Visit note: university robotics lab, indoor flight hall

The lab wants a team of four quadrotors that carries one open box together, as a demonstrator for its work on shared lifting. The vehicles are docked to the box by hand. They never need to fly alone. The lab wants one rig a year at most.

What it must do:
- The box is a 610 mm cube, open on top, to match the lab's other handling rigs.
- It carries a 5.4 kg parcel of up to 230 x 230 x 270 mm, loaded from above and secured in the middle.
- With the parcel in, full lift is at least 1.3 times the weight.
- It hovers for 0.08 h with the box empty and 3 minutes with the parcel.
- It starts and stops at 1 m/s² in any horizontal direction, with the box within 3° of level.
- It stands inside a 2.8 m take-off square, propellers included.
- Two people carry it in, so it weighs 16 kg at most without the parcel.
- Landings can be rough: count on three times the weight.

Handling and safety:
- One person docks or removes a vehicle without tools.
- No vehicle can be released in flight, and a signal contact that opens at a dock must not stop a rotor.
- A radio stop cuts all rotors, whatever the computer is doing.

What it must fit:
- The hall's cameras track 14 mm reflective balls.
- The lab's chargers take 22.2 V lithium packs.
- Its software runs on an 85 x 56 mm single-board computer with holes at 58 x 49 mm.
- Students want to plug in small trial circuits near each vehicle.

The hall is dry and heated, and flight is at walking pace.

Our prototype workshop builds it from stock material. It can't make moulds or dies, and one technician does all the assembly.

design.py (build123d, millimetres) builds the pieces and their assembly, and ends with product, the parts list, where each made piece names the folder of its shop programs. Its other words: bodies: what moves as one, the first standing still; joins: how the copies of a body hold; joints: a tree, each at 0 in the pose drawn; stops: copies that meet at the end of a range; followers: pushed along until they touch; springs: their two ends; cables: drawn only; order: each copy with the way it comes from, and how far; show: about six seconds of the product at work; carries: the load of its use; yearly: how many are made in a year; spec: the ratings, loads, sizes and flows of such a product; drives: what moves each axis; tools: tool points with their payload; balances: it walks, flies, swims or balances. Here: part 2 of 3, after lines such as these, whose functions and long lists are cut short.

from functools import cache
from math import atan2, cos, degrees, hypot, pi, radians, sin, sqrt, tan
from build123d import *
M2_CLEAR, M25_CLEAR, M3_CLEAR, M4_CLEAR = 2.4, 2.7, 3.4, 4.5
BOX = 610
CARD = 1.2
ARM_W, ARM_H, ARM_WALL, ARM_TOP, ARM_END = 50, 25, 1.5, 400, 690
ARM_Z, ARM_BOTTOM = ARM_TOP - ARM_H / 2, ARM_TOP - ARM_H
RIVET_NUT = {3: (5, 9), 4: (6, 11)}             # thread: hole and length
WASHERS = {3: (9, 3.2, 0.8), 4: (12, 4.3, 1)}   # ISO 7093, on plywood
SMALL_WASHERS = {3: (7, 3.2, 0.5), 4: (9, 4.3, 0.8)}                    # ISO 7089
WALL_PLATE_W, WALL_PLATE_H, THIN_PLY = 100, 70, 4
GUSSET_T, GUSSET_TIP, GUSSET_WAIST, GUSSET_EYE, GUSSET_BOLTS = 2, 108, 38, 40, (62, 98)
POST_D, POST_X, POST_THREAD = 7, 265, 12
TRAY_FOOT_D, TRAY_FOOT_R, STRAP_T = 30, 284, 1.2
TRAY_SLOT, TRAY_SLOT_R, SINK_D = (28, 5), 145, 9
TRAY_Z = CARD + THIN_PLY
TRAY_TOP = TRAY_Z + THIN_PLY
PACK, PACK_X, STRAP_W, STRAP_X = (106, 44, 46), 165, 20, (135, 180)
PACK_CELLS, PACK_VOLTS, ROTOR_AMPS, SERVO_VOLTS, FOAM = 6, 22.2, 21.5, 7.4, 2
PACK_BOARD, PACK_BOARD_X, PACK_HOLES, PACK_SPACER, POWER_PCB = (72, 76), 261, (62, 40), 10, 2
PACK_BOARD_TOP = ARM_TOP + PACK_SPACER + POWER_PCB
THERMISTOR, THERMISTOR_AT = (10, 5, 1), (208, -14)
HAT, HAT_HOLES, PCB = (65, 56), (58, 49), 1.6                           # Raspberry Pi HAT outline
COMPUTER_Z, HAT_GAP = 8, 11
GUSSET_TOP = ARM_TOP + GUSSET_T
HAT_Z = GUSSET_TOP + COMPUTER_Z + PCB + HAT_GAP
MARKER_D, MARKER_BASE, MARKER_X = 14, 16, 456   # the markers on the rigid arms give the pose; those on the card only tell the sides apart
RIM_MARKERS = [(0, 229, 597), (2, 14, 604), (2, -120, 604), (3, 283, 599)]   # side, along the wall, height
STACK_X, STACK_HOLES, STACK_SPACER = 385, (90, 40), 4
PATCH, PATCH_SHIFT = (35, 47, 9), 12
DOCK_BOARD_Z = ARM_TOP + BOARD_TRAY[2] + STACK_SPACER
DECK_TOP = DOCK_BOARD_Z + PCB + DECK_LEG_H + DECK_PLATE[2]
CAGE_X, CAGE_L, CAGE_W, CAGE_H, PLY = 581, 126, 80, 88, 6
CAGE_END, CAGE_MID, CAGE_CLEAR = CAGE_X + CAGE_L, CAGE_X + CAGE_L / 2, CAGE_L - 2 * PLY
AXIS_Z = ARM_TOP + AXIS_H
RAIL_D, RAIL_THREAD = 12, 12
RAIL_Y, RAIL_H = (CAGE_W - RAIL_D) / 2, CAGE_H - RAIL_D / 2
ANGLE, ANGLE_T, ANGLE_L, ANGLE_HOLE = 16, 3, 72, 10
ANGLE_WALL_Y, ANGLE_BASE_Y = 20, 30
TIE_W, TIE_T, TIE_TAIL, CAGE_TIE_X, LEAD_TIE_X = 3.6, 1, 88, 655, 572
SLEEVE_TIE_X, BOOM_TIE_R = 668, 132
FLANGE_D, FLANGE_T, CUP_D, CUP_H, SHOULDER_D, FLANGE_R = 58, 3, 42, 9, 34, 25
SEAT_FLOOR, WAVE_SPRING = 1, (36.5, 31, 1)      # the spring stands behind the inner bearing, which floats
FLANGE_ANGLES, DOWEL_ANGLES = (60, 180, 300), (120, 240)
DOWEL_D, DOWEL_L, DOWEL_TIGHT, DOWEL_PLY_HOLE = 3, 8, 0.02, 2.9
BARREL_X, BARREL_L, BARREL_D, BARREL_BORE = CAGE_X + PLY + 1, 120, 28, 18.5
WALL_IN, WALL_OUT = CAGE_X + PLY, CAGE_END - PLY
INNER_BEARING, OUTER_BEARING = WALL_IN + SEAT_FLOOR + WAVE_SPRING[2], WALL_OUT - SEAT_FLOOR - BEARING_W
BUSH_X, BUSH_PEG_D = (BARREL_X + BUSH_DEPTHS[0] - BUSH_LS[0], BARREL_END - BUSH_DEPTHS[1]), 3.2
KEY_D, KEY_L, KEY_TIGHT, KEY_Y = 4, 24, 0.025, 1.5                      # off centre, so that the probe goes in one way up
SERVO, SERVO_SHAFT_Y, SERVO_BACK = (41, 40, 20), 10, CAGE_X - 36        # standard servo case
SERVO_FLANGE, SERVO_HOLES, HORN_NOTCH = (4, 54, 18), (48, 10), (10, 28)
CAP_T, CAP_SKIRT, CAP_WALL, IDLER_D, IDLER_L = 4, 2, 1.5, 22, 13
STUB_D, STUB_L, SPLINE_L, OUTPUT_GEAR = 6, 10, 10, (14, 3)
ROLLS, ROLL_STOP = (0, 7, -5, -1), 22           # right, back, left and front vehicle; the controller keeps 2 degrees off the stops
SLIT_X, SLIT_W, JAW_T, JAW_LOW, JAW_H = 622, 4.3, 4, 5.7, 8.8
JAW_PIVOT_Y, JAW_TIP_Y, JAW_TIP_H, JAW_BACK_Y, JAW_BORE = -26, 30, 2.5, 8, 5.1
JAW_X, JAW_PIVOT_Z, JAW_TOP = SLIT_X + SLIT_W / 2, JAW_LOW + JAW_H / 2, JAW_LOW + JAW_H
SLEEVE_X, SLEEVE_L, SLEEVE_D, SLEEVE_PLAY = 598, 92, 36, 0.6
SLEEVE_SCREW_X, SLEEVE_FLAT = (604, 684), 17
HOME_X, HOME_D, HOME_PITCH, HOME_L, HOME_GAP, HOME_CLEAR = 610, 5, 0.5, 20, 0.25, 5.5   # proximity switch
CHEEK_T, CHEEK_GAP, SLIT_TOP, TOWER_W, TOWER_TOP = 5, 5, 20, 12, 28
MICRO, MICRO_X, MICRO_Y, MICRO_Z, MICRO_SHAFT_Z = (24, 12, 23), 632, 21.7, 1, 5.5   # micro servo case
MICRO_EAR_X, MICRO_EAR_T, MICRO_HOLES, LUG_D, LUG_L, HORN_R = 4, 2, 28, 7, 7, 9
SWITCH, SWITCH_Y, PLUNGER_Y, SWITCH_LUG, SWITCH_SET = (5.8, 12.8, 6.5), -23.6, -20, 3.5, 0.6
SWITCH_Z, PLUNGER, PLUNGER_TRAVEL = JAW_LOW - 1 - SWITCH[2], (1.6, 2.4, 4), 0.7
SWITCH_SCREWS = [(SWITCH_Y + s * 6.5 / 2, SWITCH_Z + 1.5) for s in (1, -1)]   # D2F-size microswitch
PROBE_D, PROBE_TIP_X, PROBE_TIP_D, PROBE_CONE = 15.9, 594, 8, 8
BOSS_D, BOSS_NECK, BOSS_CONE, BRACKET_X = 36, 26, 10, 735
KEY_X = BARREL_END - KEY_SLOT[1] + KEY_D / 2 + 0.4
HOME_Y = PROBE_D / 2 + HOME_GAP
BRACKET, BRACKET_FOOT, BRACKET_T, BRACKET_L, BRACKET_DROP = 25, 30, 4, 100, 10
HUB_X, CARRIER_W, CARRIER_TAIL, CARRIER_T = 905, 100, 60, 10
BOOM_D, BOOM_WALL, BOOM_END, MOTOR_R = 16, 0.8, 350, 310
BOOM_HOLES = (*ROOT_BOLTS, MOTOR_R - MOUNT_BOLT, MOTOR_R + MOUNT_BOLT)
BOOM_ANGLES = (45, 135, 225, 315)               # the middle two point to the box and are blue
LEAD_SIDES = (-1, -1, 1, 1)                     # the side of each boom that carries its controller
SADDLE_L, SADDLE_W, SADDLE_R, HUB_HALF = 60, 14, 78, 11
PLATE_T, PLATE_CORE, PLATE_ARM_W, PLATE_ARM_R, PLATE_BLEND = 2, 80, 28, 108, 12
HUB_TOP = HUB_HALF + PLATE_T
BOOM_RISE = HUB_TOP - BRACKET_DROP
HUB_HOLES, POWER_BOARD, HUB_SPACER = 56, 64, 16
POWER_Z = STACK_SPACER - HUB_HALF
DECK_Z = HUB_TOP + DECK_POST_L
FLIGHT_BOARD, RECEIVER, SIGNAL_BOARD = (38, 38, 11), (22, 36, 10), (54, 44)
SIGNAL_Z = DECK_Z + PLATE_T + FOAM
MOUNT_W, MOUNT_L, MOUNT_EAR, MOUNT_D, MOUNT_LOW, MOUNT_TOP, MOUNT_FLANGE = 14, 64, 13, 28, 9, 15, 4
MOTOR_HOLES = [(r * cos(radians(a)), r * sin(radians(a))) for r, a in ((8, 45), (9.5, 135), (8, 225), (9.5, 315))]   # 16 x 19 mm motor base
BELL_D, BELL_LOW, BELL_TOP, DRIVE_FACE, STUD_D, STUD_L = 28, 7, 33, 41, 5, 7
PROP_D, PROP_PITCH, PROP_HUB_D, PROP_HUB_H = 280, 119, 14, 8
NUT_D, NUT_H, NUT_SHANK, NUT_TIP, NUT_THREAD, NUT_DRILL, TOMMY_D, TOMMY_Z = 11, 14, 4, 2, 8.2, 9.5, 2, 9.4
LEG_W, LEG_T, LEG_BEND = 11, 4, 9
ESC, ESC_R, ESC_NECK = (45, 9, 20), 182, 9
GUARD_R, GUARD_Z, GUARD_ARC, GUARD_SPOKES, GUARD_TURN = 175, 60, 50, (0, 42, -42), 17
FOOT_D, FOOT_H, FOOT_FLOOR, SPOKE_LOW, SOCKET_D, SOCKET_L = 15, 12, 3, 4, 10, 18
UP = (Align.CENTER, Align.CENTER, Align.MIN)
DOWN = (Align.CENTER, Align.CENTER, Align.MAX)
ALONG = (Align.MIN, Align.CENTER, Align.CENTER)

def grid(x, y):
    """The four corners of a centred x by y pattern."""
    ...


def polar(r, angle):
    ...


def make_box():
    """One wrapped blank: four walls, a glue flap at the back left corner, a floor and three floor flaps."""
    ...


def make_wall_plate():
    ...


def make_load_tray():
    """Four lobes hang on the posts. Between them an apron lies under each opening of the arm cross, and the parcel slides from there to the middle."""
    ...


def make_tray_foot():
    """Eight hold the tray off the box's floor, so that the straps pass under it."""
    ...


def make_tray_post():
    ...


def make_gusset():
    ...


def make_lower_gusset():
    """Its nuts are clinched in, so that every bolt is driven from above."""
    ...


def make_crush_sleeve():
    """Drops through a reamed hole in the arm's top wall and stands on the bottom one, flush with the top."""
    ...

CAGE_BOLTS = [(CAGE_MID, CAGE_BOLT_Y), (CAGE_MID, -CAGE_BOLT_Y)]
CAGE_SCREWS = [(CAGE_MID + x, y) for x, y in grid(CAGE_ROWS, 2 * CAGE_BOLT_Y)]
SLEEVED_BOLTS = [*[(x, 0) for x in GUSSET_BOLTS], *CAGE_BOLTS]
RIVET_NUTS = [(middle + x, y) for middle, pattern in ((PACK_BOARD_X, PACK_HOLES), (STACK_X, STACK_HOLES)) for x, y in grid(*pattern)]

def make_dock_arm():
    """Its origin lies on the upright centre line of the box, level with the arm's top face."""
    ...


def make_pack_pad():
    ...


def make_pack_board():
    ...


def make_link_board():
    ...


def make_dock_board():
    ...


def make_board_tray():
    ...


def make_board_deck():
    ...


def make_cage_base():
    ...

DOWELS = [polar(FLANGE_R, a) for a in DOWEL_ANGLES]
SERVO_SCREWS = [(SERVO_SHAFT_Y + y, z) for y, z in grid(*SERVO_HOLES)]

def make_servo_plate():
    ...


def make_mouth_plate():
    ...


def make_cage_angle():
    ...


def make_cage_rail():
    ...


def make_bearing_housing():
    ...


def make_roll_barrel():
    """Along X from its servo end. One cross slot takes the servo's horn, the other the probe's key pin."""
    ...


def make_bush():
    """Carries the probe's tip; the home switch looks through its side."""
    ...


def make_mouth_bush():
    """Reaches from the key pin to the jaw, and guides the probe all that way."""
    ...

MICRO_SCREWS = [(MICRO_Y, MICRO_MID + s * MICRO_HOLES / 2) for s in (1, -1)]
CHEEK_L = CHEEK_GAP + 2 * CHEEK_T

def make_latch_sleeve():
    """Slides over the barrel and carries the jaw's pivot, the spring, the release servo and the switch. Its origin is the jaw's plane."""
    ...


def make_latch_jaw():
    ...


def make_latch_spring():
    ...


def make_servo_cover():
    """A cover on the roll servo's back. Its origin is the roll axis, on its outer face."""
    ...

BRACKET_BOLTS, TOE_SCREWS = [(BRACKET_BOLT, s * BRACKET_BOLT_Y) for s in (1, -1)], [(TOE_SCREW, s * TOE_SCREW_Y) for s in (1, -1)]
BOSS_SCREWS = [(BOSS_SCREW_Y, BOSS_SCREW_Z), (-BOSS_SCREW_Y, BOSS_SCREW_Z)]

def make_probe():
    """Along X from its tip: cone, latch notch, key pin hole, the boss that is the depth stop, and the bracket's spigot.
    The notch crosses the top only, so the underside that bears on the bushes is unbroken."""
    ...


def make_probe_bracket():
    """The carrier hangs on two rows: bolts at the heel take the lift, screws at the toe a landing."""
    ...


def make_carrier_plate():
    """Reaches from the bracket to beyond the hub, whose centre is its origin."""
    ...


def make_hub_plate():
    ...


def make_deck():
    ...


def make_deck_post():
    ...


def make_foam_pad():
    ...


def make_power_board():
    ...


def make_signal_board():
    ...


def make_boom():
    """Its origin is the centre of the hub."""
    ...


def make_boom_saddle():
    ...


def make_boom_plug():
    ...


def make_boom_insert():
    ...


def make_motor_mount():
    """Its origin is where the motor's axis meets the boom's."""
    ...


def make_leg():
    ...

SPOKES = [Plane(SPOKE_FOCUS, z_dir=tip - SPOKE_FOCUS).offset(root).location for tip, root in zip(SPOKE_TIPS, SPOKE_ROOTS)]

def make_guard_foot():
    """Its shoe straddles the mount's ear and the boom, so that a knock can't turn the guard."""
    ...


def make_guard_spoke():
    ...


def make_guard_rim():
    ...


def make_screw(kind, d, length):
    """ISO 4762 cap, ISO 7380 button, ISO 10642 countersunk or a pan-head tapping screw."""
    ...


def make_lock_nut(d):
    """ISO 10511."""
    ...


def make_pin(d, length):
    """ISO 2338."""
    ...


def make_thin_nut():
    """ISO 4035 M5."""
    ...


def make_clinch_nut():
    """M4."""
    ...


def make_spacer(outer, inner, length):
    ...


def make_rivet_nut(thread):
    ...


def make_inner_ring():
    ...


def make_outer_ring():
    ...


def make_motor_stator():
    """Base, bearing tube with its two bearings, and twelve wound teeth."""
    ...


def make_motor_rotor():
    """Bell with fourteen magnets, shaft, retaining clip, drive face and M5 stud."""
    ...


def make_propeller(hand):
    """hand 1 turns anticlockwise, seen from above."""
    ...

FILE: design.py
@cache
def make_propeller_nut():
    with BuildPart() as nut:
        with BuildSketch(Plane.XZ):
            with BuildLine():
                Polyline((NUT_TIP / 2, NUT_H), (0, NUT_H), (0, NUT_DRILL + 2.1 / tan(radians(59))), (2.1, NUT_DRILL), (2.1, NUT_THREAD), (STUD_D / 2, NUT_THREAD), (STUD_D / 2, 0), (NUT_D / 2, 0), (NUT_D / 2, NUT_SHANK))
                TangentArc((NUT_D / 2, NUT_SHANK), (NUT_TIP / 2, NUT_H), tangent=(0, 1))
            make_face()
        revolve(axis=Axis.Z)
        with Locations(Location((0, 0, TOMMY_Z), (90, 0, 0))):  # for a tommy bar
            Hole(TOMMY_D / 2)
    return nut.part


@cache
def make_speed_controller():
    """A sleeved board whose ends draw in round the leads."""
    length, thick, wide = ESC
    with BuildPart() as controller:
        for x, t, w in ((-length / 2 - ESC_NECK, 5, 12), (-length / 2, thick, wide), (length / 2, thick, wide), (length / 2 + ESC_NECK, 5, 12)):
            with BuildSketch(Plane.YZ.offset(x)):
                RectangleRounded(t, w, 0.3 * t)
        loft(ruled=True)
    return controller.part


def band(inside, width, thick=TIE_T):
    """A closed strap along X round the outline inside, which lies in XY."""
    with BuildPart() as strap:
        with BuildSketch(Plane.YZ):
            add(inside)
            offset(amount=thick)
            add(inside, mode=Mode.SUBTRACT)
        extrude(amount=width / 2, both=True)
    return strap.part


@cache
def make_controller_tie():
    r, far, half, corner = BOOM_D / 2, BOOM_D / 2 + ESC[1], ESC[2] / 2, 0.3 * ESC[1]
    lean = degrees(atan2(half - corner, r + corner)) + degrees(atan2(corner - r, sqrt((r + corner) ** 2 + (half - corner) ** 2 - (r - corner) ** 2))) + 90
    touch, shoulder = Vector(polar(r, lean)), Vector(r + corner, half - corner) + Vector(polar(corner, lean))
    with BuildSketch() as inside:
        Circle(r)
        with Locations((r + ESC[1] / 2, 0)):
            RectangleRounded(ESC[1], ESC[2], corner)
        Polygon((touch.X, -touch.Y), (shoulder.X, -shoulder.Y), (shoulder.X, shoulder.Y), (touch.X, touch.Y), align=None)
    with BuildPart() as tie:
        add(band(inside.sketch, 2 * TIE_W))
        with Locations((0, far + TIE_T + 1.5, 0)):
            Box(2 * TIE_W, 4, 5)
    return tie.part


@cache
def make_cage_tie():
    """Round cage and arm, with its tail left standing. Its origin is level with the arm's top."""
    with BuildSketch() as inside:
        Polygon((-ARM_W / 2, -ARM_H), (ARM_W / 2, -ARM_H), (CAGE_W / 2, 0), (CAGE_W / 2, CAGE_H), (-CAGE_W / 2, CAGE_H), (-CAGE_W / 2, 0), align=None)
        fillet(inside.vertices().group_by(Axis.Y)[-1], RAIL_D / 2)
    with BuildPart() as tie:
        add(band(inside.sketch, TIE_W))
        with Locations((0, RAIL_Y - 6, CAGE_H + TIE_T / 2)):
            Box(TIE_W + 2, 5, 4, align=UP)
        with Locations(Location((0, RAIL_Y - 6, CAGE_H + 2), (17, 0, 0))):
            Box(TIE_W, 1.6, TIE_TAIL, align=UP)
    return tie.part


@cache
def make_lead_tie():
    """Holds the heavy leads under the arm."""
    with BuildSketch() as inside:
        Polygon((-ARM_W / 2, 0), (-ARM_W / 2, -ARM_H), (-14, -ARM_H - 6), (14, -ARM_H - 6), (ARM_W / 2, -ARM_H), (ARM_W / 2, 0), align=None)
    with BuildPart() as tie:
        add(band(inside.sketch, TIE_W))
        with Locations((0, 1.5 - ARM_W / 2, TIE_T / 2)):
            Box(TIE_W + 2, 5, 4, align=UP)
    return tie.part


def bundle_tie(r, bulge):
    """Round a tube and the leads that lie beside it, toward +Y; bulge is the outer corner of their room."""
    reach = hypot(*bulge)
    touch = polar(r, degrees(atan2(bulge[1], bulge[0]) + atan2(sqrt(reach ** 2 - r ** 2), r)))
    with BuildSketch() as inside:
        Circle(r)
        Polygon((touch[0], -touch[1]), (bulge[0], -bulge[1]), bulge, touch, align=None)
    with BuildPart() as tie:
        add(band(inside.sketch, TIE_W))
        with Locations((0, bulge[0] + TIE_T + 1.5, 0)):
            Box(TIE_W + 2, 4, 5)
    return tie.part


@cache
def make_sleeve_tie():
    """Grips the three leads that leave the barrel."""
    return bundle_tie(SLEEVE_D / 2, (SLEEVE_D / 2 + 2.6, 7))


@cache
def make_boom_tie():
    return bundle_tie(BOOM_D / 2, (BOOM_D / 2 + 7.5, 6.5))


@cache
def make_parcel_strap(over):
    """Drawn down on the empty tray; the second one crosses over the first."""
    with BuildSketch() as inside:
        Rectangle(2 * TRAY_SLOT_R - TRAY_SLOT[1], THIN_PLY + 2 * over * STRAP_T)
    return band(inside.sketch, STRAP_W, STRAP_T)


@cache
def make_pack_strap():
    with BuildSketch() as inside:
        Polygon((-ARM_W / 2, 0), (-ARM_W / 2, -ARM_H), (ARM_W / 2, -ARM_H), (ARM_W / 2, 0), (PACK[1] / 2, FOAM + PACK[2]), (-PACK[1] / 2, FOAM + PACK[2]), align=None)
    return band(inside.sketch, STRAP_W, 1.5)


@cache
def make_case(size, corner):
    """A pack, a flight board or a receiver in its sleeve or case."""
    with BuildPart() as case:
        Box(*size, align=UP)
        fillet(case.edges().filter_by(Axis.Z), corner)
    return case.part


@cache
def make_patch_board():
    with BuildPart() as patch:
        Box(*PATCH, align=UP)
        with Locations((0, 0, PATCH[2])):
            Box(2.5, PATCH[1], 2, align=DOWN, mode=Mode.SUBTRACT)
            with Locations((9, 0), (-9, 0)):
                with GridLocations(0, 2.54, 1, 17):
                    Box(11, 1, 1, align=DOWN, mode=Mode.SUBTRACT)
    return patch.part


@cache
def make_computer():
    with BuildPart() as computer:
        with BuildSketch():
            with Locations((10, 0)):
                RectangleRounded(85, HAT[1], 3)
            with Locations(*grid(*HAT_HOLES)):
                Circle(M25_CLEAR / 2, mode=Mode.SUBTRACT)
        extrude(amount=PCB)
        with Locations((0, HAT_HOLES[1] / 2, PCB)):  # 40-pin header with the link board's socket on it
            Box(51, 5, HAT_GAP, align=UP)
        with Locations((-3, 2, PCB)):
            Box(15, 15, 2.5, align=UP)
        with Locations(*[(44, y, PCB) for y in (-18, 0, 18)]):
            Box(17, 14, 15, align=UP)
    return computer.part


@cache
def make_marker():
    with BuildPart() as marker:
        Cylinder(MARKER_BASE / 2, 2, align=UP)
        Cylinder(3, 5, align=UP)
        with Locations((0, 0, 2.5 + MARKER_D / 2)):
            Sphere(MARKER_D / 2)
    return marker.part


@cache
def make_roll_servo():
    """Along Z from its back, which has an idle stub in line with the output."""
    with BuildPart() as case:
        with BuildSketch():
            with Locations((SERVO_SHAFT_Y, 0)):
                RectangleRounded(*SERVO[1:], 2)
        extrude(amount=SERVO[0])
        with BuildSketch(Plane.XY.offset(CAGE_X - SERVO_BACK)):
            with Locations((SERVO_SHAFT_Y, 0)):
                RectangleRounded(*SERVO_FLANGE[1:], 2)
            with Locations(*SERVO_SCREWS):
                Circle(M2_CLEAR / 2, mode=Mode.SUBTRACT)
        extrude(amount=-SERVO_FLANGE[0])
        Cylinder(6.5, SERVO[0] + 1, align=UP)
        Cylinder(STUB_D / 2, STUB_L, align=DOWN)
        with Locations((0, 0, SERVO[0] + 1)):
            Hole(6.1 / 2, SPLINE_L)
        with Locations((0, 0, SERVO[0] + 1 - SPLINE_L)):
            Cylinder(OUTPUT_GEAR[0] / 2 + 0.1, OUTPUT_GEAR[1] + 0.2, align=UP, mode=Mode.SUBTRACT)
    return case.part


@cache
def make_roll_horn():
    """The servo's output gear, its shaft and the two-armed horn."""
    front = SERVO[0] + 1.1
    with BuildPart() as horn:
        with Locations((0, 0, front)):
            Cylinder(3, SPLINE_L, align=DOWN)
            Cylinder(4.5, 5, align=UP)
        with Locations((0, 0, front - SPLINE_L)):
            Cylinder(OUTPUT_GEAR[0] / 2, OUTPUT_GEAR[1], align=UP)
        with Locations((0, 0, front + 1.5)):
            Box(KEY_D, KEY_L, 3.5, align=UP)
    return horn.part


@cache
def make_idler_cap():
    with BuildPart() as cap:
        Cylinder(IDLER_D / 2, IDLER_L, align=DOWN)
        fillet(cap.edges().group_by(Axis.Z)[0], 4)
        Hole(STUB_D / 2, STUB_L - CAP_T + 0.5)
    return cap.part


@cache
def make_home_switch():
    """Along Z from its sensing face."""
    with BuildPart() as switch:
        Cylinder(HOME_D / 2, HOME_L, align=UP)
    return switch.part


@cache
def make_latch_servo():
    """Along X from its top face, on the shaft's axis."""
    with BuildPart() as case:
        with Locations((0, 0, MICRO_SHAFT_Z)):
            Box(*MICRO, align=ALONG)
        with BuildSketch(Plane.YZ.offset(MICRO_EAR_X)):
            with Locations((0, MICRO_SHAFT_Z)):
                SlotCenterToCenter(MICRO_HOLES, LUG_D, rotation=90)
                with Locations((0, MICRO_HOLES / 2), (0, -MICRO_HOLES / 2)):
                    Circle(M2_CLEAR / 2, mode=Mode.SUBTRACT)
        extrude(amount=MICRO_EAR_T)
        with BuildSketch(Plane.YZ):
            Circle(5)
        extrude(amount=-3)
        with BuildSketch(Plane.YZ.offset(-3)):
            Circle(4.1 / 2)
        extrude(amount=12, mode=Mode.SUBTRACT)
    return case.part


@cache
def make_latch_horn():
    with BuildPart() as horn:
        with BuildSketch(Plane.YZ.offset(JAW_X - MICRO_X - 1.5)):
            Circle(3.2)
            with Locations((HORN_R / 2, 0)):
                SlotCenterToCenter(HORN_R, 4)
        extrude(amount=3)
        with BuildSketch(Plane.YZ.offset(JAW_X - MICRO_X)):
            Circle(2)
        extrude(amount=MICRO_X - JAW_X + 8.9)
    return horn.part


@cache
def make_latch_switch():
    with BuildPart() as switch:
        Box(*SWITCH, align=UP)
        with Locations((0, PLUNGER_Y - SWITCH_Y, JAW_LOW - SWITCH_Z - PLUNGER[2])):
            Box(PLUNGER[0] + 0.1, PLUNGER[1] + 0.1, PLUNGER[2], align=UP, mode=Mode.SUBTRACT)
        with Locations(*[Location((0, y - SWITCH_Y, z - SWITCH_Z), (0, 90, 0)) for y, z in SWITCH_SCREWS]):
            Hole(2.1 / 2)
    return switch.part


@cache
def make_switch_plunger():
    """Pressed in by the closed jaw; its origin is its crown."""
    with BuildPart() as plunger:
        Box(*PLUNGER, align=DOWN)
        fillet(plunger.edges().filter_by(Axis.X).group_by(Axis.Z)[-1], 1)
    return plunger.part


# ---------------------------------------------------------------- where everything stands
SIDES = range(4)                                # right, back, left, front


def dock(k):
    return Rot(0, 0, 90 * k)


def barrel(k):
    return dock(k) * Pos(0, 0, AXIS_Z) * Rot(ROLLS[k], 0, 0)


def vehicle(k):
    return barrel(k) * Pos(HUB_X, 0, BOOM_RISE)


def centre(k):
    return Location()


def outward(x, y, z):
    """Z outward along the arm, X across it."""
    return Plane.YZ.offset(x).location * Pos(y, z)


def inward(x, y, z):
    return outward(x, y, z) * Rot(180, 0, 0)


def under(x, y, z):
    return Pos(x, y, z) * Rot(180, 0, 0)


def booms(*spots, which=range(4)):
    return [Rot(0, 0, BOOM_ANGLES[j]) * spot for j in which for spot in spots]


def rotors(z, which=range(4)):
    return [Rot(0, 0, BOOM_ANGLES[j]) * Pos(MOTOR_R, 0, MOUNT_TOP + z) * Rot(0, 0, (40, 100, 70, 120)[j]) for j in which]


def corners(pattern, z, x=0, flip=False):
    return [(under if flip else Pos)(x + u, v, z) for u, v in grid(*pattern)]


PROP_TOP = DRIVE_FACE + PROP_HUB_H
HUB = (HUB_HOLES, HUB_HOLES)
GUARDED = (3, 1)                                # the front vehicle's inner right rotor


def guard_at(*spots):
    return [vehicle(GUARDED[0]) * booms(Pos(BOOM_HOLES[3], 0, MOUNT_EAR) * Rot(0, 0, GUARD_TURN))[GUARDED[1]] * spot for spot in spots]


def both_walls(spots, washer=0):
    """Washers on both end plates, or the screws that go into the cage through them."""
    return [inward(CAGE_X - washer, y, z) for y, z in spots] + [outward(CAGE_END + washer, y, z) for y, z in spots]


ANGLE_SPOTS = [(y, ARM_TOP + PLY + ANGLE_HOLE) for y in (ANGLE_WALL_Y, -ANGLE_WALL_Y)]
RAIL_SPOTS = [(y, ARM_TOP + RAIL_H) for y in (RAIL_Y, -RAIL_Y)]
HOUSING_SPOTS = [(y, AXIS_Z + z) for y, z in (polar(FLANGE_R, a) for a in FLANGE_ANGLES)]
BASE_HOLES, CARRIER_LOW = (CAGE_CLEAR - 2 * ANGLE_HOLE, 2 * ANGLE_BASE_Y), -BRACKET_DROP - CARRIER_T


# piece: the frame that it stands in, and its places there
LAYOUT = {
    "Box": (centre, [Pos()]),
    "Load tray": (centre, [Pos(0, 0, TRAY_Z)]),
    "Parcel strap": (centre, [Pos(0, 0, TRAY_Z + THIN_PLY / 2)]),
    "Crossing parcel strap": (centre, [Pos(0, 0, TRAY_Z + THIN_PLY / 2) * Rot(0, 0, 90)]),
    "Lower gusset": (centre, [Pos(0, 0, ARM_BOTTOM - GUSSET_T)]),
    "Gusset": (centre, [Pos(0, 0, ARM_TOP)]),
    "Computer nut": (centre, corners(HAT_HOLES, ARM_TOP, flip=True)),
    "Computer foot": (centre, corners(HAT_HOLES, GUSSET_TOP)),
    "Computer": (centre, [Pos(0, 0, GUSSET_TOP + COMPUTER_Z)]),
    "Computer spacer": (centre, corners(HAT_HOLES, HAT_Z - HAT_GAP)),
    "Link board": (centre, [Pos(0, 0, HAT_Z)]),
    "Computer screw": (centre, corners(HAT_HOLES, HAT_Z + PCB)),
    "Kill receiver": (centre, [Pos(0, -sum(GUSSET_BOLTS) / 2, GUSSET_TOP) * Rot(0, 0, 90)]),
    "Rim marker": (centre, [dock(k) * outward(BOX / 2, y, z) for k, y, z in RIM_MARKERS]),
    "Guard foot": (centre, guard_at(Pos())),
    "Guard washer": (centre, guard_at(Pos(0, 0, FOOT_FLOOR))),
    "Guard spoke": (centre, guard_at(*SPOKES)),
    "Guard rim": (centre, guard_at(Pos())),
    "Wall plate": (dock, [outward(BOX / 2 - CARD - THIN_PLY, 0, ARM_Z)]),
    "Tray foot": (dock, [Pos(POST_X, 0, CARD), Pos(*polar(TRAY_FOOT_R, 45), CARD)]),
    "Tray post": (dock, [Pos(POST_X, 0, TRAY_TOP)]),
    "Tray screw": (dock, [under(POST_X, 0, CARD)]),
    "Post bolt": (dock, [Pos(POST_X, 0, ARM_BOTTOM + ARM_WALL)]),
    "Dock arm": (dock, [Pos(0, 0, ARM_TOP)]),
    "Crush sleeve": (dock, [Pos(x, y, ARM_BOTTOM + ARM_WALL) for x, y in SLEEVED_BOLTS]),
    "Rivet nut": (dock, [Pos(x, y, ARM_TOP - RIVET_NUT[3][1]) for x, y in RIVET_NUTS]),
    "Cage rivet nut": (dock, [Pos(x, y, ARM_TOP - RIVET_NUT[4][1]) for x, y in CAGE_SCREWS]),
    "Gusset bolt": (dock, [Pos(x, 0, GUSSET_TOP) for x in GUSSET_BOLTS]),
    "Gusset nut": (dock, [under(x, 0, ARM_BOTTOM - GUSSET_T) for x in GUSSET_BOLTS]),
    "Pack pad": (dock, [Pos(PACK_X, 0, ARM_TOP)]),
    "Flight pack": (dock, [Pos(PACK_X, 0, ARM_TOP + FOAM)]),
    "Pack strap": (dock, [Pos(x, 0, ARM_TOP) for x in STRAP_X]),
    "Pack thermistor": (dock, [Pos(*THERMISTOR_AT, ARM_TOP + FOAM + PACK[2])]),
    "Pack board spacer": (dock, corners(PACK_HOLES, ARM_TOP, PACK_BOARD_X)),
    "Pack board": (dock, [Pos(PACK_BOARD_X, 0, ARM_TOP + PACK_SPACER)]),
    "Pack board screw": (dock, corners(PACK_HOLES, PACK_BOARD_TOP, PACK_BOARD_X)),
    "Board tray": (dock, [Pos(STACK_X, 0, ARM_TOP)]),
    "Board spacer": (dock, corners(STACK_HOLES, DOCK_BOARD_Z - STACK_SPACER, STACK_X)),
    "Dock board": (dock, [Pos(STACK_X, 0, DOCK_BOARD_Z)]),
    "Board deck": (dock, [Pos(STACK_X, 0, DOCK_BOARD_Z + PCB)]),
    "Board screw": (dock, corners(STACK_HOLES, DECK_TOP, STACK_X)),
    "Patch board": (dock, [Pos(STACK_X + PATCH_SHIFT, 0, DECK_TOP)]),
    "Arm marker": (dock, [Pos(MARKER_X, 0, ARM_TOP)]),
    "Cage base": (dock, [Pos(CAGE_MID, 0, ARM_TOP)]),
    "Cage washer": (dock, [Pos(x, y, ARM_TOP + PLY) for x, y in CAGE_BOLTS + CAGE_SCREWS]),
    "Cage bolt": (dock, [Pos(x, y, ARM_TOP + PLY + WASHERS[4][2]) for x, y in CAGE_BOLTS]),
    "Cage screw": (dock, [Pos(x, y, ARM_TOP + PLY + WASHERS[4][2]) for x, y in CAGE_SCREWS]),
    "Cage nut": (dock, [under(x, y, ARM_BOTTOM) for x, y in CAGE_BOLTS]),
    "Cage angle": (dock, [Pos(WALL_IN, 0, ARM_TOP + PLY), Pos(WALL_OUT, 0, ARM_TOP + PLY) * Rot(0, 0, 180)]),
    "Base washer": (dock, corners(BASE_HOLES, ARM_TOP, CAGE_MID, flip=True)),
    "Base screw": (dock, corners(BASE_HOLES, ARM_TOP - WASHERS[3][2], CAGE_MID, flip=True)),
    "Servo plate": (dock, [outward(CAGE_X, 0, AXIS_Z)]),
    "Mouth plate": (dock, [outward(WALL_OUT, 0, AXIS_Z)]),
    "Angle washer": (dock, both_walls(ANGLE_SPOTS)),
    "Angle screw": (dock, both_walls(ANGLE_SPOTS, WASHERS[3][2])),
    "Cage rail": (dock, [outward(WALL_IN, y, ARM_TOP + RAIL_H) for y in (RAIL_Y, -RAIL_Y)]),
    "Rail washer": (dock, both_walls(RAIL_SPOTS)),
    "Rail screw": (dock, both_walls(RAIL_SPOTS, SMALL_WASHERS[4][2])),
    "Bearing housing": (dock, [outward(WALL_IN, 0, AXIS_Z), inward(WALL_OUT, 0, AXIS_Z)]),
    "Housing dowel": (dock, [inward(WALL_IN + FLANGE_T, y, AXIS_Z + z) for y, z in DOWELS] + [outward(WALL_OUT - FLANGE_T, y, AXIS_Z + z) for y, z in DOWELS]),

    "Housing washer": (dock, both_walls(HOUSING_SPOTS)),
    "Housing screw": (dock, both_walls(HOUSING_SPOTS, WASHERS[3][2])),
    "Wave spring": (dock, [outward(WALL_IN + SEAT_FLOOR, 0, AXIS_Z)]),
    "Bearing outer ring": (dock, [outward(x, 0, AXIS_Z) for x in (INNER_BEARING, OUTER_BEARING)]),
    "Roll servo": (dock, [outward(SERVO_BACK, 0, AXIS_Z)]),
    "Roll servo screw": (dock, [inward(CAGE_X - SERVO_FLANGE[0], y, AXIS_Z + z) for y, z in SERVO_SCREWS]),
    "Servo cover": (dock, [outward(SERVO_BACK - CAP_T, 0, AXIS_Z)]),
    "Idler cap": (dock, [outward(SERVO_BACK - CAP_T, 0, AXIS_Z)]),
    "Cage tie": (dock, [Pos(CAGE_TIE_X + TIE_W + 1.2, 0, ARM_TOP), Pos(CAGE_TIE_X, 0, ARM_TOP) * Rot(0, 0, 180)]),
    "Lead tie": (dock, [Pos(LEAD_TIE_X, 0, ARM_TOP)]),
    "Roll horn": (barrel, [outward(SERVO_BACK, 0, 0)]),
    "Roll barrel": (barrel, [Pos(BARREL_X, 0, 0)]),
    "Bearing inner ring": (barrel, [outward(x, 0, 0) for x in (INNER_BEARING, OUTER_BEARING)]),
    "Bush": (barrel, [outward(BUSH_X[0], 0, 0)]),
    "Mouth bush": (barrel, [outward(BUSH_X[1], 0, 0)]),
    "Latch sleeve": (barrel, [Pos(JAW_X, 0, 0)]),
    "Sleeve screw": (barrel, [Pos(x, 0, SLEEVE_FLAT) for x in SLEEVE_SCREW_X]),
    "Latch jaw": (barrel, [outward(JAW_X - JAW_T / 2, 0, 0)]),
    "Jaw bush": (barrel, [outward(JAW_X - CHEEK_GAP / 2, JAW_PIVOT_Y, JAW_PIVOT_Z)]),
    "Jaw bolt": (barrel, [inward(JAW_X - CHEEK_L / 2, JAW_PIVOT_Y, JAW_PIVOT_Z)]),
    "Jaw nut": (barrel, [outward(JAW_X + CHEEK_L / 2, JAW_PIVOT_Y, JAW_PIVOT_Z)]),
    "Latch spring": (barrel, [Pos(JAW_X, 0, JAW_TOP)]),
    "Latch servo": (barrel, [Pos(MICRO_X, MICRO_Y, MICRO_Z)]),
    "Latch horn": (barrel, [Pos(MICRO_X, MICRO_Y, MICRO_Z)]),
    "Latch servo screw": (barrel, [inward(MICRO_X + MICRO_EAR_X, y, z) for y, z in MICRO_SCREWS]),
    "Latch switch": (barrel, [Pos(JAW_X, SWITCH_Y, SWITCH_Z)]),
    "Switch plunger": (barrel, [Pos(JAW_X, PLUNGER_Y, JAW_LOW)]),
    "Switch screw": (barrel, [inward(JAW_X - SWITCH[0] / 2, y, z) for y, z in SWITCH_SCREWS]),
    "Switch nut": (barrel, [outward(JAW_X + SWITCH[0] / 2 + SWITCH_LUG, y, z) * Rot(0, 0, 90) for y, z in SWITCH_SCREWS]),
    "Home switch": (barrel, [Pos(HOME_X, HOME_Y, 0) * Rot(-90, 0, 0)]),
    "Home switch nut": (barrel, [Pos(HOME_X, SLEEVE_FLAT, 0) * Rot(-90, 0, 0)]),
    "Sleeve tie": (barrel, [Pos(SLEEVE_TIE_X, 0, 0) * Rot(-90, 0, 0)]),
    "Probe": (barrel, [Pos(PROBE_TIP_X, 0, 0)]),
    "Key pin": (barrel, [Pos(KEY_X, KEY_Y, -KEY_L / 2)]),
    "Probe bracket": (barrel, [Pos(BRACKET_X, 0, -BRACKET_DROP)]),
    "Probe screw": (barrel, [outward(BRACKET_X + BRACKET_T, y, z) for y, z in BOSS_SCREWS]),
    "Bracket bolt": (barrel, [Pos(BRACKET_X + x, y, BRACKET_T - BRACKET_DROP) for x, y in BRACKET_BOLTS]),
    "Bracket washer": (barrel, [under(BRACKET_X + x, y, CARRIER_LOW) for x, y in BRACKET_BOLTS + TOE_SCREWS]),
    "Bracket nut": (barrel, [under(BRACKET_X + x, y, CARRIER_LOW - WASHERS[4][2]) for x, y in BRACKET_BOLTS]),
    "Toe screw": (barrel, [under(BRACKET_X + x, y, CARRIER_LOW - WASHERS[4][2]) for x, y in TOE_SCREWS]),
    "Carrier plate": (vehicle, [Pos(0, 0, -HUB_TOP - CARRIER_T)]),
    "Hub plate": (vehicle, [Pos(0, 0, -HUB_TOP), Pos(0, 0, HUB_HALF)]),
    "Hub screw": (vehicle, corners(HUB, -HUB_TOP, flip=True)),
    "Low hub spacer": (vehicle, corners(HUB, -HUB_HALF)),
    "Power board": (vehicle, [Pos(0, 0, POWER_Z)]),
    "High hub spacer": (vehicle, corners(HUB, HUB_HALF - HUB_SPACER)),
    "Deck post": (vehicle, corners(HUB, HUB_TOP)),
    "Deck": (vehicle, [Pos(0, 0, DECK_Z)]),
    "Deck screw": (vehicle, corners(HUB, DECK_Z + PLATE_T)),
    "Foam pad": (vehicle, [Pos(0, 0, HUB_TOP), Pos(0, 0, SIGNAL_Z - FOAM)]),
    "Flight board": (vehicle, [Pos(0, 0, HUB_TOP + FOAM)]),
    "Receiver": (vehicle, [Pos(10, 0, DECK_Z - RECEIVER[2])]),
    "Signal board": (vehicle, [Pos(0, 0, SIGNAL_Z)]),
    "Silver boom": (vehicle, booms(Pos(), which=(0, 3))),
    "Blue boom": (vehicle, booms(Pos(), which=(1, 2))),
    "Boom saddle": (vehicle, booms(Rot(180, 0, 0)) + booms(Pos())),
    "Boom plug": (vehicle, booms(Pos())),
    "Boom insert": (vehicle, booms(Pos())),
    "Carrier washer": (vehicle, booms(under(BOOM_HOLES[0], 0, -HUB_TOP - CARRIER_T))),
    "Inner root bolt": (vehicle, booms(Pos(BOOM_HOLES[0], 0, HUB_TOP))),
    "Outer root bolt": (vehicle, booms(Pos(BOOM_HOLES[1], 0, HUB_TOP))),
    "Leg bolt": (vehicle, booms(Pos(BOOM_HOLES[2], 0, MOUNT_EAR))),
    "Mount bolt": (vehicle, booms(Pos(BOOM_HOLES[3], 0, MOUNT_EAR))),
    "Boom nut": (vehicle, booms(*[under(r, 0, -z) for r, z in zip(BOOM_HOLES, (HUB_TOP + CARRIER_T + WASHERS[3][2], HUB_TOP + LEG_T, BOOM_D / 2 + LEG_T, BOOM_D / 2))])),
    "Leg": (vehicle, booms(Pos())),
    "Motor mount": (vehicle, booms(Pos(MOTOR_R, 0, 0))),
    "Motor stator": (vehicle, booms(Pos(MOTOR_R, 0, MOUNT_TOP), which=(0, 2))),
    "Clockwise motor stator": (vehicle, booms(Pos(MOTOR_R, 0, MOUNT_TOP), which=(1, 3))),
    "Motor washer": (vehicle, booms(*[under(MOTOR_R + x, y, MOUNT_TOP - MOUNT_FLANGE) for x, y in MOTOR_HOLES])),
    "Motor screw": (vehicle, booms(*[under(MOTOR_R + x, y, MOUNT_TOP - MOUNT_FLANGE - SMALL_WASHERS[3][2]) for x, y in MOTOR_HOLES])),
    "Speed controller": (vehicle, [booms(Pos(ESC_R, side * (BOOM_D + ESC[1]) / 2, 0))[j] for j, side in enumerate(LEAD_SIDES)]),
    "Controller tie": (vehicle, [booms(Pos(ESC_R, 0, 0) * Rot(90 - 90 * side, 0, 0))[j] for j, side in enumerate(LEAD_SIDES)]),
    "Boom tie": (vehicle, [booms(Pos(BOOM_TIE_R, 0, 0) * Rot(90 - 90 * side, 0, 0))[j] for j, side in enumerate(LEAD_SIDES)]),
    "Motor rotor": (vehicle, rotors(0, (0, 2))),
    "Clockwise motor rotor": (vehicle, rotors(0, (1, 3))),
    "Left-turning propeller": (vehicle, rotors(DRIVE_FACE, (0, 2))),
    "Right-turning propeller": (vehicle, rotors(DRIVE_FACE, (1, 3))),
    "Propeller nut": (vehicle, rotors(PROP_TOP, (0, 2))),
    "Left-hand propeller nut": (vehicle, rotors(PROP_TOP, (1, 3))),
}


def places(piece):
    frame, spots = LAYOUT[piece]
    found = [frame(k) * spot for k in ([0] if frame is centre else SIDES) for spot in spots]
    if piece == "Mount bolt":  # one of them holds the guard too
        found[4 * GUARDED[0] + GUARDED[1]] *= Pos(0, 0, FOOT_FLOOR + SMALL_WASHERS[3][2])
    return found


def of(piece, k=0, *which):
    """The names of a piece's copies on side k: all of them, or those picked."""
    count = len(LAYOUT[piece][1])
    return [f"{piece}-{k * count + i + 1}" for i in which or range(count)]


def one(piece, k=0, i=0):
    return of(piece, k, i)[0]


def point(frame, *at):
    return [round(v, 3) for v in (frame * Pos(*at)).position]


def way(frame, *along):
    return [round(v, 5) for v in (frame * Pos(*along)).position - frame.position]


if __name__ == "__main__":
    assembly = Compound(children=[
        *[at * make_box() for at in places("Box")],  # Box
        *[at * make_load_tray() for at in places("Load tray")],  # Load tray
        *[at * make_tray_foot() for at in places("Tray foot")],  # Tray foot
        *[at * make_parcel_strap(0) for at in places("Parcel strap")],  # Parcel strap
        *[at * make_parcel_strap(1) for at in places("Crossing parcel strap")],  # Crossing parcel strap
        *[at * make_lower_gusset() for at in places("Lower gusset")],  # Lower gusset
        *[at * make_gusset() for at in places("Gusset")],  # Gusset
        *[at * make_spacer(6, M25_CLEAR, COMPUTER_Z) for at in places("Computer foot")],  # Computer foot
        *[at * make_computer() for at in places("Computer")],  # Computer
        *[at * make_spacer(5, M25_CLEAR, HAT_GAP) for at in places("Computer spacer")],  # Computer spacer
        *[at * make_link_board() for at in places("Link board")],  # Link board
        *[at * make_screw("cap", 2.5, 30) for at in places("Computer screw")],  # Computer screw
        *[at * make_lock_nut(2.5) for at in places("Computer nut")],  # Computer nut
        *[at * make_case(RECEIVER, 2) for at in places("Kill receiver")],  # Kill receiver
        *[at * make_marker() for at in places("Rim marker")],  # Rim marker
        *[at * make_guard_foot() for at in places("Guard foot")],  # Guard foot
        *[at * make_spacer(*SMALL_WASHERS[3]) for at in places("Guard washer")],  # Guard washer
        *[at * make_guard_spoke() for at in places("Guard spoke")],  # Guard spoke
        *[at * make_guard_rim() for at in places("Guard rim")],  # Guard rim
        *[at * make_wall_plate() for at in places("Wall plate")],  # Wall plate
        *[at * make_tray_post() for at in places("Tray post")],  # Tray post
        *[at * make_screw("sunk", 4, 16) for at in places("Tray screw")],  # Tray screw
        *[at * make_screw("cap", 4, 12) for at in places("Post bolt")],  # Post bolt
        *[at * make_dock_arm() for at in places("Dock arm")],  # Dock arm
        *[at * make_crush_sleeve() for at in places("Crush sleeve")],  # Crush sleeve
        *[at * make_rivet_nut(3) for at in places("Rivet nut")],  # Rivet nut
        *[at * make_rivet_nut(4) for at in places("Cage rivet nut")],  # Cage rivet nut
        *[at * make_screw("cap", 4, 35) for at in places("Gusset bolt")],  # Gusset bolt
        *[at * make_clinch_nut() for at in places("Gusset nut")],  # Gusset nut
        *[at * make_pack_pad() for at in places("Pack pad")],  # Pack pad
        *[at * make_case(PACK, 3) for at in places("Flight pack")],  # Flight pack
        *[at * make_pack_strap() for at in places("Pack strap")],  # Pack strap
        *[at * make_case(THERMISTOR, 1) for at in places("Pack thermistor")],  # Pack thermistor
        *[at * make_spacer(6, 3.2, PACK_SPACER) for at in places("Pack board spacer")],  # Pack board spacer
        *[at * make_pack_board() for at in places("Pack board")],  # Pack board
        *[at * make_screw("cap", 3, 20) for at in places("Pack board screw")],  # Pack board screw
        *[at * make_board_tray() for at in places("Board tray")],  # Board tray
        *[at * make_spacer(7, 3.2, STACK_SPACER) for at in places("Board spacer")],  # Board spacer
        *[at * make_dock_board() for at in places("Dock board")],  # Dock board
        *[at * make_board_deck() for at in places("Board deck")],  # Board deck
        *[at * make_screw("cap", 3, 55) for at in places("Board screw")],  # Board screw
        *[at * make_patch_board() for at in places("Patch board")],  # Patch board
        *[at * make_marker() for at in places("Arm marker")],  # Arm marker
        *[at * make_cage_base() for at in places("Cage base")],  # Cage base
        *[at * make_spacer(*WASHERS[4]) for at in places("Cage washer")],  # Cage washer
        *[at * make_screw("button", 4, 40) for at in places("Cage bolt")],  # Cage bolt
        *[at * make_screw("button", 4, 16) for at in places("Cage screw")],  # Cage screw
        *[at * make_lock_nut(4) for at in places("Cage nut")],  # Cage nut
        *[at * make_cage_angle() for at in places("Cage angle")],  # Cage angle
        *[at * make_spacer(*WASHERS[3]) for at in places("Base washer")],  # Base washer
        *[at * make_screw("button", 3, 10) for at in places("Base screw")],  # Base screw
        *[at * make_servo_plate() for at in places("Servo plate")],  # Servo plate
        *[at * make_mouth_plate() for at in places("Mouth plate")],  # Mouth plate
        *[at * make_spacer(*WASHERS[3]) for at in places("Angle washer")],  # Angle washer
        *[at * make_screw("button", 3, 10) for at in places("Angle screw")],  # Angle screw
        *[at * make_cage_rail() for at in places("Cage rail")],  # Cage rail
        *[at * make_spacer(*SMALL_WASHERS[4]) for at in places("Rail washer")],  # Rail washer
        *[at * make_screw("button", 4, 16) for at in places("Rail screw")],  # Rail screw
        *[at * make_bearing_housing() for at in places("Bearing housing")],  # Bearing housing
        *[at * make_pin(DOWEL_D, DOWEL_L) for at in places("Housing dowel")],  # Housing dowel
        *[at * make_spacer(*WASHERS[3]) for at in places("Housing washer")],  # Housing washer
        *[at * make_screw("button", 3, 10) for at in places("Housing screw")],  # Housing screw
        *[at * make_spacer(*WAVE_SPRING) for at in places("Wave spring")],  # Wave spring
        *[at * make_outer_ring() for at in places("Bearing outer ring")],  # Bearing outer ring
        *[at * make_roll_servo() for at in places("Roll servo")],  # Roll servo
        *[at * make_screw("tapping", 2.2, 9.5) for at in places("Roll servo screw")],  # Roll servo screw
        *[at * make_servo_cover() for at in places("Servo cover")],  # Servo cover
        *[at * make_idler_cap() for at in places("Idler cap")],  # Idler cap
        *[at * make_cage_tie() for at in places("Cage tie")],  # Cage tie
        *[at * make_lead_tie() for at in places("Lead tie")],  # Lead tie
        *[at * make_roll_horn() for at in places("Roll horn")],  # Roll horn
        *[at * make_roll_barrel() for at in places("Roll barrel")],  # Roll barrel
        *[at * make_inner_ring() for at in places("Bearing inner ring")],  # Bearing inner ring
        *[at * make_bush() for at in places("Bush")],  # Bush
        *[at * make_mouth_bush() for at in places("Mouth bush")],  # Mouth bush
        *[at * make_latch_sleeve() for at in places("Latch sleeve")],  # Latch sleeve
        *[at * make_screw("button", 3, 8) for at in places("Sleeve screw")],  # Sleeve screw
        *[at * make_latch_jaw() for at in places("Latch jaw")],  # Latch jaw
        *[at * make_spacer(5, 3.1, CHEEK_GAP) for at in places("Jaw bush")],  # Jaw bush
        *[at * make_screw("cap", 3, 20) for at in places("Jaw bolt")],  # Jaw bolt
        *[at * make_lock_nut(3) for at in places("Jaw nut")],  # Jaw nut
        *[at * make_latch_spring() for at in places("Latch spring")],  # Latch spring
        *[at * make_latch_servo() for at in places("Latch servo")],  # Latch servo
        *[at * make_latch_horn() for at in places("Latch horn")],  # Latch horn
        *[at * make_screw("tapping", 2.2, 6.5) for at in places("Latch servo screw")],  # Latch servo screw
        *[at * make_latch_switch() for at in places("Latch switch")],  # Latch switch
        *[at * make_switch_plunger() for at in places("Switch plunger")],  # Switch plunger
        *[at * make_screw("cap", 2, 12) for at in places("Switch screw")],  # Switch screw
        *[at * make_lock_nut(2) for at in places("Switch nut")],  # Switch nut
        *[at * make_home_switch() for at in places("Home switch")],  # Home switch
        *[at * make_thin_nut() for at in places("Home switch nut")],  # Home switch nut
        *[at * make_sleeve_tie() for at in places("Sleeve tie")],  # Sleeve tie
        *[at * make_probe() for at in places("Probe")],  # Probe
        *[at * make_pin(KEY_D, KEY_L) for at in places("Key pin")],  # Key pin
        *[at * make_probe_bracket() for at in places("Probe bracket")],  # Probe bracket
        *[at * make_screw("button", 4, 12) for at in places("Probe screw")],  # Probe screw
        *[at * make_screw("button", 4, 25) for at in places("Bracket bolt")],  # Bracket bolt
        *[at * make_spacer(*WASHERS[4]) for at in places("Bracket washer")],  # Bracket washer
        *[at * make_lock_nut(4) for at in places("Bracket nut")],  # Bracket nut
        *[at * make_screw("button", 4, 16) for at in places("Toe screw")],  # Toe screw
        *[at * make_carrier_plate() for at in places("Carrier plate")],  # Carrier plate
        *[at * make_hub_plate() for at in places("Hub plate")],  # Hub plate
        *[at * make_screw("cap", 3, 35) for at in places("Hub screw")],  # Hub screw
        *[at * make_spacer(6, 3.2, STACK_SPACER) for at in places("Low hub spacer")],  # Low hub spacer
        *[at * make_power_board() for at in places("Power board")],  # Power board
        *[at * make_spacer(6, 3.2, HUB_SPACER) for at in places("High hub spacer")],  # High hub spacer
        *[at * make_deck_post() for at in places("Deck post")],  # Deck post
        *[at * make_deck() for at in places("Deck")],  # Deck
        *[at * make_screw("button", 3, 8) for at in places("Deck screw")],  # Deck screw
        *[at * make_foam_pad() for at in places("Foam pad")],  # Foam pad
        *[at * make_case(FLIGHT_BOARD, 4) for at in places("Flight board")],  # Flight board
        *[at * make_case(RECEIVER, 2) for at in places("Receiver")],  # Receiver
        *[at * make_signal_board() for at in places("Signal board")],  # Signal board
        *[at * make_boom() for at in places("Silver boom")],  # Silver boom
        *[at * make_boom() for at in places("Blue boom")],  # Blue boom
        *[at * make_boom_saddle() for at in places("Boom saddle")],  # Boom saddle
        *[at * make_boom_plug() for at in places("Boom plug")],  # Boom plug
        *[at * make_boom_insert() for at in places("Boom insert")],  # Boom insert
        *[at * make_spacer(*WASHERS[3]) for at in places("Carrier washer")],  # Carrier washer
        *[at * make_screw("cap", 3, 45) for at in places("Inner root bolt")],  # Inner root bolt
        *[at * make_screw("button", 3, 35) for at in places("Outer root bolt")],  # Outer root bolt
        *[at * make_screw("cap", 3, 40) for at in places("Leg bolt")],  # Leg bolt
        *[at * make_screw("button", 3, 30) for at in places("Mount bolt")],  # Mount bolt
        *[at * make_lock_nut(3) for at in places("Boom nut")],  # Boom nut
        *[at * make_leg() for at in places("Leg")],  # Leg
        *[at * make_motor_mount() for at in places("Motor mount")],  # Motor mount
        *[at * make_motor_stator() for at in places("Motor stator")],  # Motor stator
        *[at * make_motor_stator() for at in places("Clockwise motor stator")],  # Clockwise motor stator
        *[at * make_spacer(*SMALL_WASHERS[3]) for at in places("Motor washer")],  # Motor washer
        *[at * make_screw("button", 3, 8) for at in places("Motor screw")],  # Motor screw
        *[at * make_speed_controller() for at in places("Speed controller")],  # Speed controller
        *[at * make_controller_tie() for at in places("Controller tie")],  # Controller tie
        *[at * make_boom_tie() for at in places("Boom tie")],  # Boom tie
        *[at * make_motor_rotor() for at in places("Motor rotor")],  # Motor rotor
        *[at * make_motor_rotor() for at in places("Clockwise motor rotor")],  # Clockwise motor rotor
        *[at * make_propeller(1) for at in places("Left-turning propeller")],  # Left-turning propeller
        *[at * make_propeller(-1) for at in places("Right-turning propeller")],  # Right-turning propeller
        *[at * make_propeller_nut() for at in places("Propeller nut")],  # Propeller nut
        *[at * make_propeller_nut() for at in places("Left-hand propeller nut")],  # Left-hand propeller nut
    ])

# ---------------------------------------------------------------- pieces
ALU, PLYWOOD, ACETAL, NYLON = "aluminium 6061-T6", "plywood", "acetal (POM)", "PA12"


def made(folder, material, finish, *threads, **more):
    return {"folder": folder, "material": material, "finish": finish, **({"threads": list(threads)} if threads else {}), **more}


def bought(name, finish, material, grams, **more):
    return {"bought": name, "finish": finish, "material": material, "grams": grams, **more}


def tapped(d, start, end):
    return {"male": False, "d": d, "pitch": {2.5: 0.45, 3: 0.5, 4: 0.7, 5: 0.8}[d], "from": list(start), "to": list(end)}


MOTOR = "brushless outrunner motor 2218, 470 rpm/V, 0.24 ohm, 22.2 V 300 W, 450 W peak, {} M5 propeller shaft"
RIGHT_MOTOR, LEFT_MOTOR = MOTOR.format("right-hand"), MOTOR.format("left-hand")
MOTOR_BASE = [tapped(3, (x, y, 0), (x, y, 4.5)) for x, y in MOTOR_HOLES]
STUD = [{**tapped(STUD_D, (0, 0, PROP_TOP - 2), (0, 0, PROP_TOP + STUD_L)), "male": True}]
NUT = [tapped(STUD_D, (0, 0, 0), (0, 0, NUT_THREAD))]
ROLL_SERVO = "dual-shaft standard servo with steel gears, position feedback lead and two-armed horn, 7.4 V 2.5 A, 3.4 N m"
LATCH_SERVO = "metal-geared micro servo with horn, 7.4 V 1 A, 0.5 N m"
MICROSWITCH = "subminiature microswitch 30 V 0.1 A"
PIECES = {
    "Box": made("box", "card", "black paint", inside="#7a5a32 paint"),
    "Load tray": made("load_tray", PLYWOOD, "plywood"),
    "Tray foot": made("tray_foot", PLYWOOD, "plywood"),
    "Lower gusset": made("lower_gusset", "aluminium 5052-H32", "aluminium"),
    "Crush sleeve": made("crush_sleeve", ALU, "aluminium"),
    "Wall plate": made("wall_plate", PLYWOOD, "plywood"),
    "Tray post": made("tray_post", ALU, "aluminium"),
    "Gusset": made("gusset", "aluminium 5052-H32", "aluminium"),
    "Dock arm": made("dock_arm", "aluminium 6063-T6", "aluminium"),
    "Link board": made("link_board", "FR4", "green plastic"),
    "Board tray": made("board_tray", "acrylic", "clear"),
    "Dock board": made("dock_board", "FR4", "green plastic"),
    "Board deck": made("board_deck", NYLON, "white plastic"),
    "Cage base": made("cage_base", PLYWOOD, "#2e2c2b paint"),
    "Servo plate": made("servo_plate", PLYWOOD, "#2e2c2b paint"),
    "Mouth plate": made("mouth_plate", PLYWOOD, "#2e2c2b paint"),
    "Cage angle": made("cage_angle", "aluminium 6063-T6", "aluminium"),
    "Cage rail": made("cage_rail", ACETAL, "#303032 plastic"),
    "Bearing housing": made("bearing_housing", ALU, "#202022 anodised aluminium"),
    "Roll barrel": made("roll_barrel", ALU, "#202022 anodised aluminium"),
    "Bush": made("bush", ACETAL, "white plastic"),
    "Mouth bush": made("mouth_bush", ACETAL, "white plastic"),
    "Latch sleeve": made("latch_sleeve", NYLON, "#303032 plastic"),
    "Latch jaw": made("latch_jaw", "steel C45", "blackened steel"),
    "Latch spring": made("latch_spring", "stainless steel 304", "stainless steel"),
    "Servo cover": made("servo_cover", NYLON, "#d8b88c plastic"),
    "Probe": made("probe", ALU, "aluminium"),
    "Probe bracket": made("probe_bracket", "aluminium 6063-T6", "aluminium"),
    "Carrier plate": made("carrier_plate", PLYWOOD, "#33281f paint"),
    "Hub plate": made("hub_plate", "phenolic laminate", "black plastic"),
    "Deck": made("deck", "phenolic laminate", "black plastic"),
    "Deck post": made("deck_post", ALU, "aluminium"),
    "Foam pad": made("foam_pad", "foam", "grey foam"),
    "Pack pad": made("pack_pad", "foam", "grey foam"),
    "Power board": made("power_board", "FR4", "black plastic"),
    "Signal board": made("signal_board", "FR4", "white plastic"),
    "Silver boom": made("boom", ALU, "#dcdcda anodised aluminium"),
    "Blue boom": made("boom", ALU, "#2a55a8 anodised aluminium"),
    "Boom saddle": made("boom_saddle", NYLON, "black plastic"),
    "Boom plug": made("boom_plug", NYLON, "black plastic"),
    "Motor mount": made("motor_mount", NYLON, "black plastic"),
    "Leg": made("leg", NYLON, "black plastic"),
    "Boom insert": made("boom_insert", NYLON, "black plastic"),
    "Pack board": made("pack_board", "FR4", "green plastic"),
    "Guard foot": made("guard_foot", NYLON, "black plastic"),
    "Guard spoke": made("guard_spoke", "aluminium 7075-T6", "aluminium"),
    "Guard rim": made("guard_rim", NYLON, "#8c8c90 plastic"),
    "Motor stator": bought(RIGHT_MOTOR, "#1f5a3c paint", "aluminium", 47, threads=MOTOR_BASE),
    "Motor rotor": bought(RIGHT_MOTOR, "#333135 paint", "steel", 29, threads=STUD),
    "Propeller nut": bought("pointed propeller nut M5", "#404044 anodised aluminium", "aluminium", 2, threads=NUT),
    "Clockwise motor stator": bought(LEFT_MOTOR, "#1f5a3c paint", "aluminium", 47, threads=MOTOR_BASE),
    "Clockwise motor rotor": bought(LEFT_MOTOR, "#333135 paint", "steel", 29, threads=STUD),
    "Left-hand propeller nut": bought("pointed propeller nut M5, left-hand thread", "#404044 anodised aluminium", "aluminium", 2, threads=NUT),
    "Left-turning propeller": bought("propeller 11 x 4.7, anticlockwise", "#8e8e8a plastic", "PA6-GF30", 13),
    "Right-turning propeller": bought("propeller 11 x 4.7, clockwise", "#8e8e8a plastic", "PA6-GF30", 13),
    "Speed controller": bought("brushless speed controller 22.2 V 30 A, 40 A peak, with 5 V 2 A output and XT60 plug", "#1c1c24 plastic", "PVC", 25),
    "Flight board": bought("flight controller 5 V 1 W, 5 V logic, with gyros, accelerometers, compass and barometer", "#55555a plastic", "ABS", 16),
    "Receiver": bought("radio receiver 2.4 GHz, 8 channels, 5 V 0.3 W", "black plastic", "ABS", 9),
    "Kill receiver": bought("radio receiver 2.4 GHz with switch output that holds on a lost link, 5 V 0.3 W", "black plastic", "ABS", 9),
    "Flight pack": bought("lithium polymer battery pack 6S 22.2 V 3000 mAh 45C, XT90 plug and balance lead", "#24407a plastic", "PVC", 450),
    "Pack thermistor": bought("film thermistor NTC 10k", "#a06a20 plastic", "PET", 0.2),
    "Computer": bought("single-board computer 5 V 5 W, 85 x 56", "green plastic", "FR4", 46),
    "Patch board": bought("solderless breadboard, 170 points, self-adhesive", "white plastic", "ABS", 13),
    "Roll servo": bought(ROLL_SERVO, "#3a3a40 plastic", "PA6-GF30", 62),
    "Roll horn": bought(ROLL_SERVO, "aluminium", "aluminium", 5),
    "Idler cap": bought("cap 22 x 13 for a servo's idle stub", "black plastic", "PA6", 4),
    "Home switch": bought("inductive proximity switch M5 x 0.5, 20 long, flush, 1.5 mm range, PNP, 10 to 30 V", "stainless steel", "stainless steel", 3,
                          threads=[{**tapped(HOME_D, (0, 0, 0), (0, 0, HOME_L)), "pitch": HOME_PITCH, "male": True}]),
    "Latch servo": bought(LATCH_SERVO, "#77777c plastic", "PA6", 17),
    "Latch horn": bought(LATCH_SERVO, "white plastic", "PA6", 1),
    "Latch switch": bought(MICROSWITCH, "black plastic", "PBT-GF30", 1),
    "Switch plunger": bought(MICROSWITCH, "red plastic", "PBT-GF30", 0.1),
    "Rim marker": bought("motion-capture marker 14 mm, self-adhesive base", "#a8a8b0 plastic", "ABS", 2),
    "Arm marker": bought("motion-capture marker 14 mm, self-adhesive base", "#a8a8b0 plastic", "ABS", 2),
    "Pack strap": bought("hook-and-loop strap 20 x 300", "black fabric", "fabric", 4),
    "Parcel strap": bought("hook-and-loop cinch strap 20 x 1400", "black fabric", "fabric", 15),  # drawn without its spare length
    "Crossing parcel strap": bought("hook-and-loop cinch strap 20 x 1400", "black fabric", "fabric", 15),
    "Sleeve tie": bought("cable tie 3.6 x 150", "black plastic", "PA6", 0.6),
    "Boom tie": bought("cable tie 3.6 x 100", "black plastic", "PA6", 0.4),
    "Controller tie": bought("cable tie 7.2 x 150", "#9a9aa6 plastic", "PA6", 1),
    "Cage tie": bought("cable tie 3.6 x 450", "black plastic", "PA6", 2),
    "Lead tie": bought("cable tie 3.6 x 200", "black plastic", "PA6", 1),
    "Computer foot": bought("nylon spacer 6 x 2.7 x 8", "white plastic", "PA6", 0.2),
    "Computer spacer": bought("nylon spacer 5 x 2.7 x 11", "white plastic", "PA6", 0.2),
    "Board spacer": bought("nylon spacer 7 x 3.2 x 4", "white plastic", "PA6", 0.2),
    "Low hub spacer": bought("nylon spacer 6 x 3.2 x 4", "black plastic", "PA6", 0.1),
    "High hub spacer": bought("nylon spacer 6 x 3.2 x 16", "black plastic", "PA6", 0.4),
    "Rivet nut": bought("blind rivet nut M3, flush head", "zinc steel", "steel", 0.8, threads=[tapped(3, (0, 0, 0), (0, 0, RIVET_NUT[3][1]))]),  # drawn without its thin head and set bulge
    "Cage rivet nut": bought("blind rivet nut M4, flush head", "zinc steel", "steel", 1.2, threads=[tapped(4, (0, 0, 0), (0, 0, RIVET_NUT[4][1]))]),  # drawn likewise
    "Wave spring": bought("wave spring washer 36.5 x 31 x 0.3 for a 37 mm bearing seat, free height 2.5, 25 N at 1", "blackened steel", "spring steel", 0.7),  # drawn as a ring of its fitted height
    "Pack board spacer": bought("nylon spacer 6 x 3.2 x 10", "white plastic", "PA6", 0.2),
    "Jaw bush": bought("steel spacer 5 x 3.1 x 5", "zinc steel", "steel", 0.5),
    "Cage washer": bought("large washer ISO 7093 M4", "zinc steel", "steel", 0.8),
    "Bracket washer": bought("large washer ISO 7093 M4", "zinc steel", "steel", 0.8),
    "Carrier washer": bought("large washer ISO 7093 M3", "zinc steel", "steel", 0.3),
    "Base washer": bought("large washer ISO 7093 M3", "zinc steel", "steel", 0.3),
    "Angle washer": bought("large washer ISO 7093 M3", "blackened steel", "steel", 0.3),
    "Housing washer": bought("large washer ISO 7093 M3", "blackened steel", "steel", 0.3),
    "Rail washer": {"bought": "ISO7089 M4"},
    "Motor washer": {"bought": "ISO7089 M3"},
    "Guard washer": {"bought": "ISO7089 M3"},
    "Housing dowel": {"bought": f"ISO2338 {DOWEL_D}x{DOWEL_L}"},
    "Home switch nut": {"bought": f"ISO4035 M{HOME_D}x{HOME_PITCH}"},
    "Cage screw": {"bought": "ISO7380 M4x16", "finish": "zinc steel"},
    "Toe screw": {"bought": "ISO7380 M4x16", "finish": "zinc steel"},
    "Pack board screw": {"bought": "ISO4762 M3x20"},
    "Switch screw": {"bought": "ISO4762 M2x12"},
    "Switch nut": {"bought": "ISO10511 M2"},
    "Bearing inner ring": {"bought": "BEARING 6805"},
    "Bearing outer ring": {"bought": "BEARING 6805"},
    "Key pin": {"bought": f"ISO2338 {KEY_D}x{KEY_L}"},
    "Computer screw": {"bought": "ISO4762 M2.5x30"},
    "Computer nut": {"bought": "ISO10511 M2.5"},
    "Tray screw": {"bought": "ISO10642 M4x16"},
    "Post bolt": {"bought": "ISO4762 M4x12"},
    "Gusset bolt": {"bought": "ISO4762 M4x35"},
    "Board screw": {"bought": "ISO4762 M3x55", "finish": "zinc steel"},
    "Cage bolt": {"bought": "ISO7380 M4x40", "finish": "zinc steel"},
    "Base screw": {"bought": "ISO7380 M3x10", "finish": "zinc steel"},
    "Angle screw": {"bought": "ISO7380 M3x10"},
    "Rail screw": {"bought": "ISO7380 M4x16", "finish": "zinc steel"},
    "Housing screw": {"bought": "ISO7380 M3x10"},
    "Roll servo screw": {"bought": "TAPPING 2.2x9.5"},
    "Sleeve screw": {"bought": "ISO7380 M3x8"},
    "Jaw bolt": {"bought": "ISO4762 M3x20"},
    "Latch servo screw": {"bought": "TAPPING 2.2x6.5"},
    "Probe screw": {"bought": "ISO7380 M4x12", "finish": "zinc steel"},
    "Bracket bolt": {"bought": "ISO7380 M4x25", "finish": "zinc steel"},
    "Hub screw": {"bought": "ISO4762 M3x35"},

    "Deck screw": {"bought": "ISO7380 M3x8", "finish": "zinc steel"},
    "Inner root bolt": {"bought": "ISO4762 M3x45"},
    "Outer root bolt": {"bought": "ISO7380 M3x35", "finish": "zinc steel"},
    "Leg bolt": {"bought": "ISO4762 M3x40", "finish": "zinc steel"},
    "Mount bolt": {"bought": "ISO7380 M3x30", "finish": "zinc steel"},
    "Motor screw": {"bought": "ISO7380 M3x8"},
    "Gusset nut": {"bought": "CLINCH M4"},
    "Cage nut": {"bought": "ISO10511 M4"},
    "Jaw nut": {"bought": "ISO10511 M3"},
    "Bracket nut": {"bought": "ISO10511 M4"},
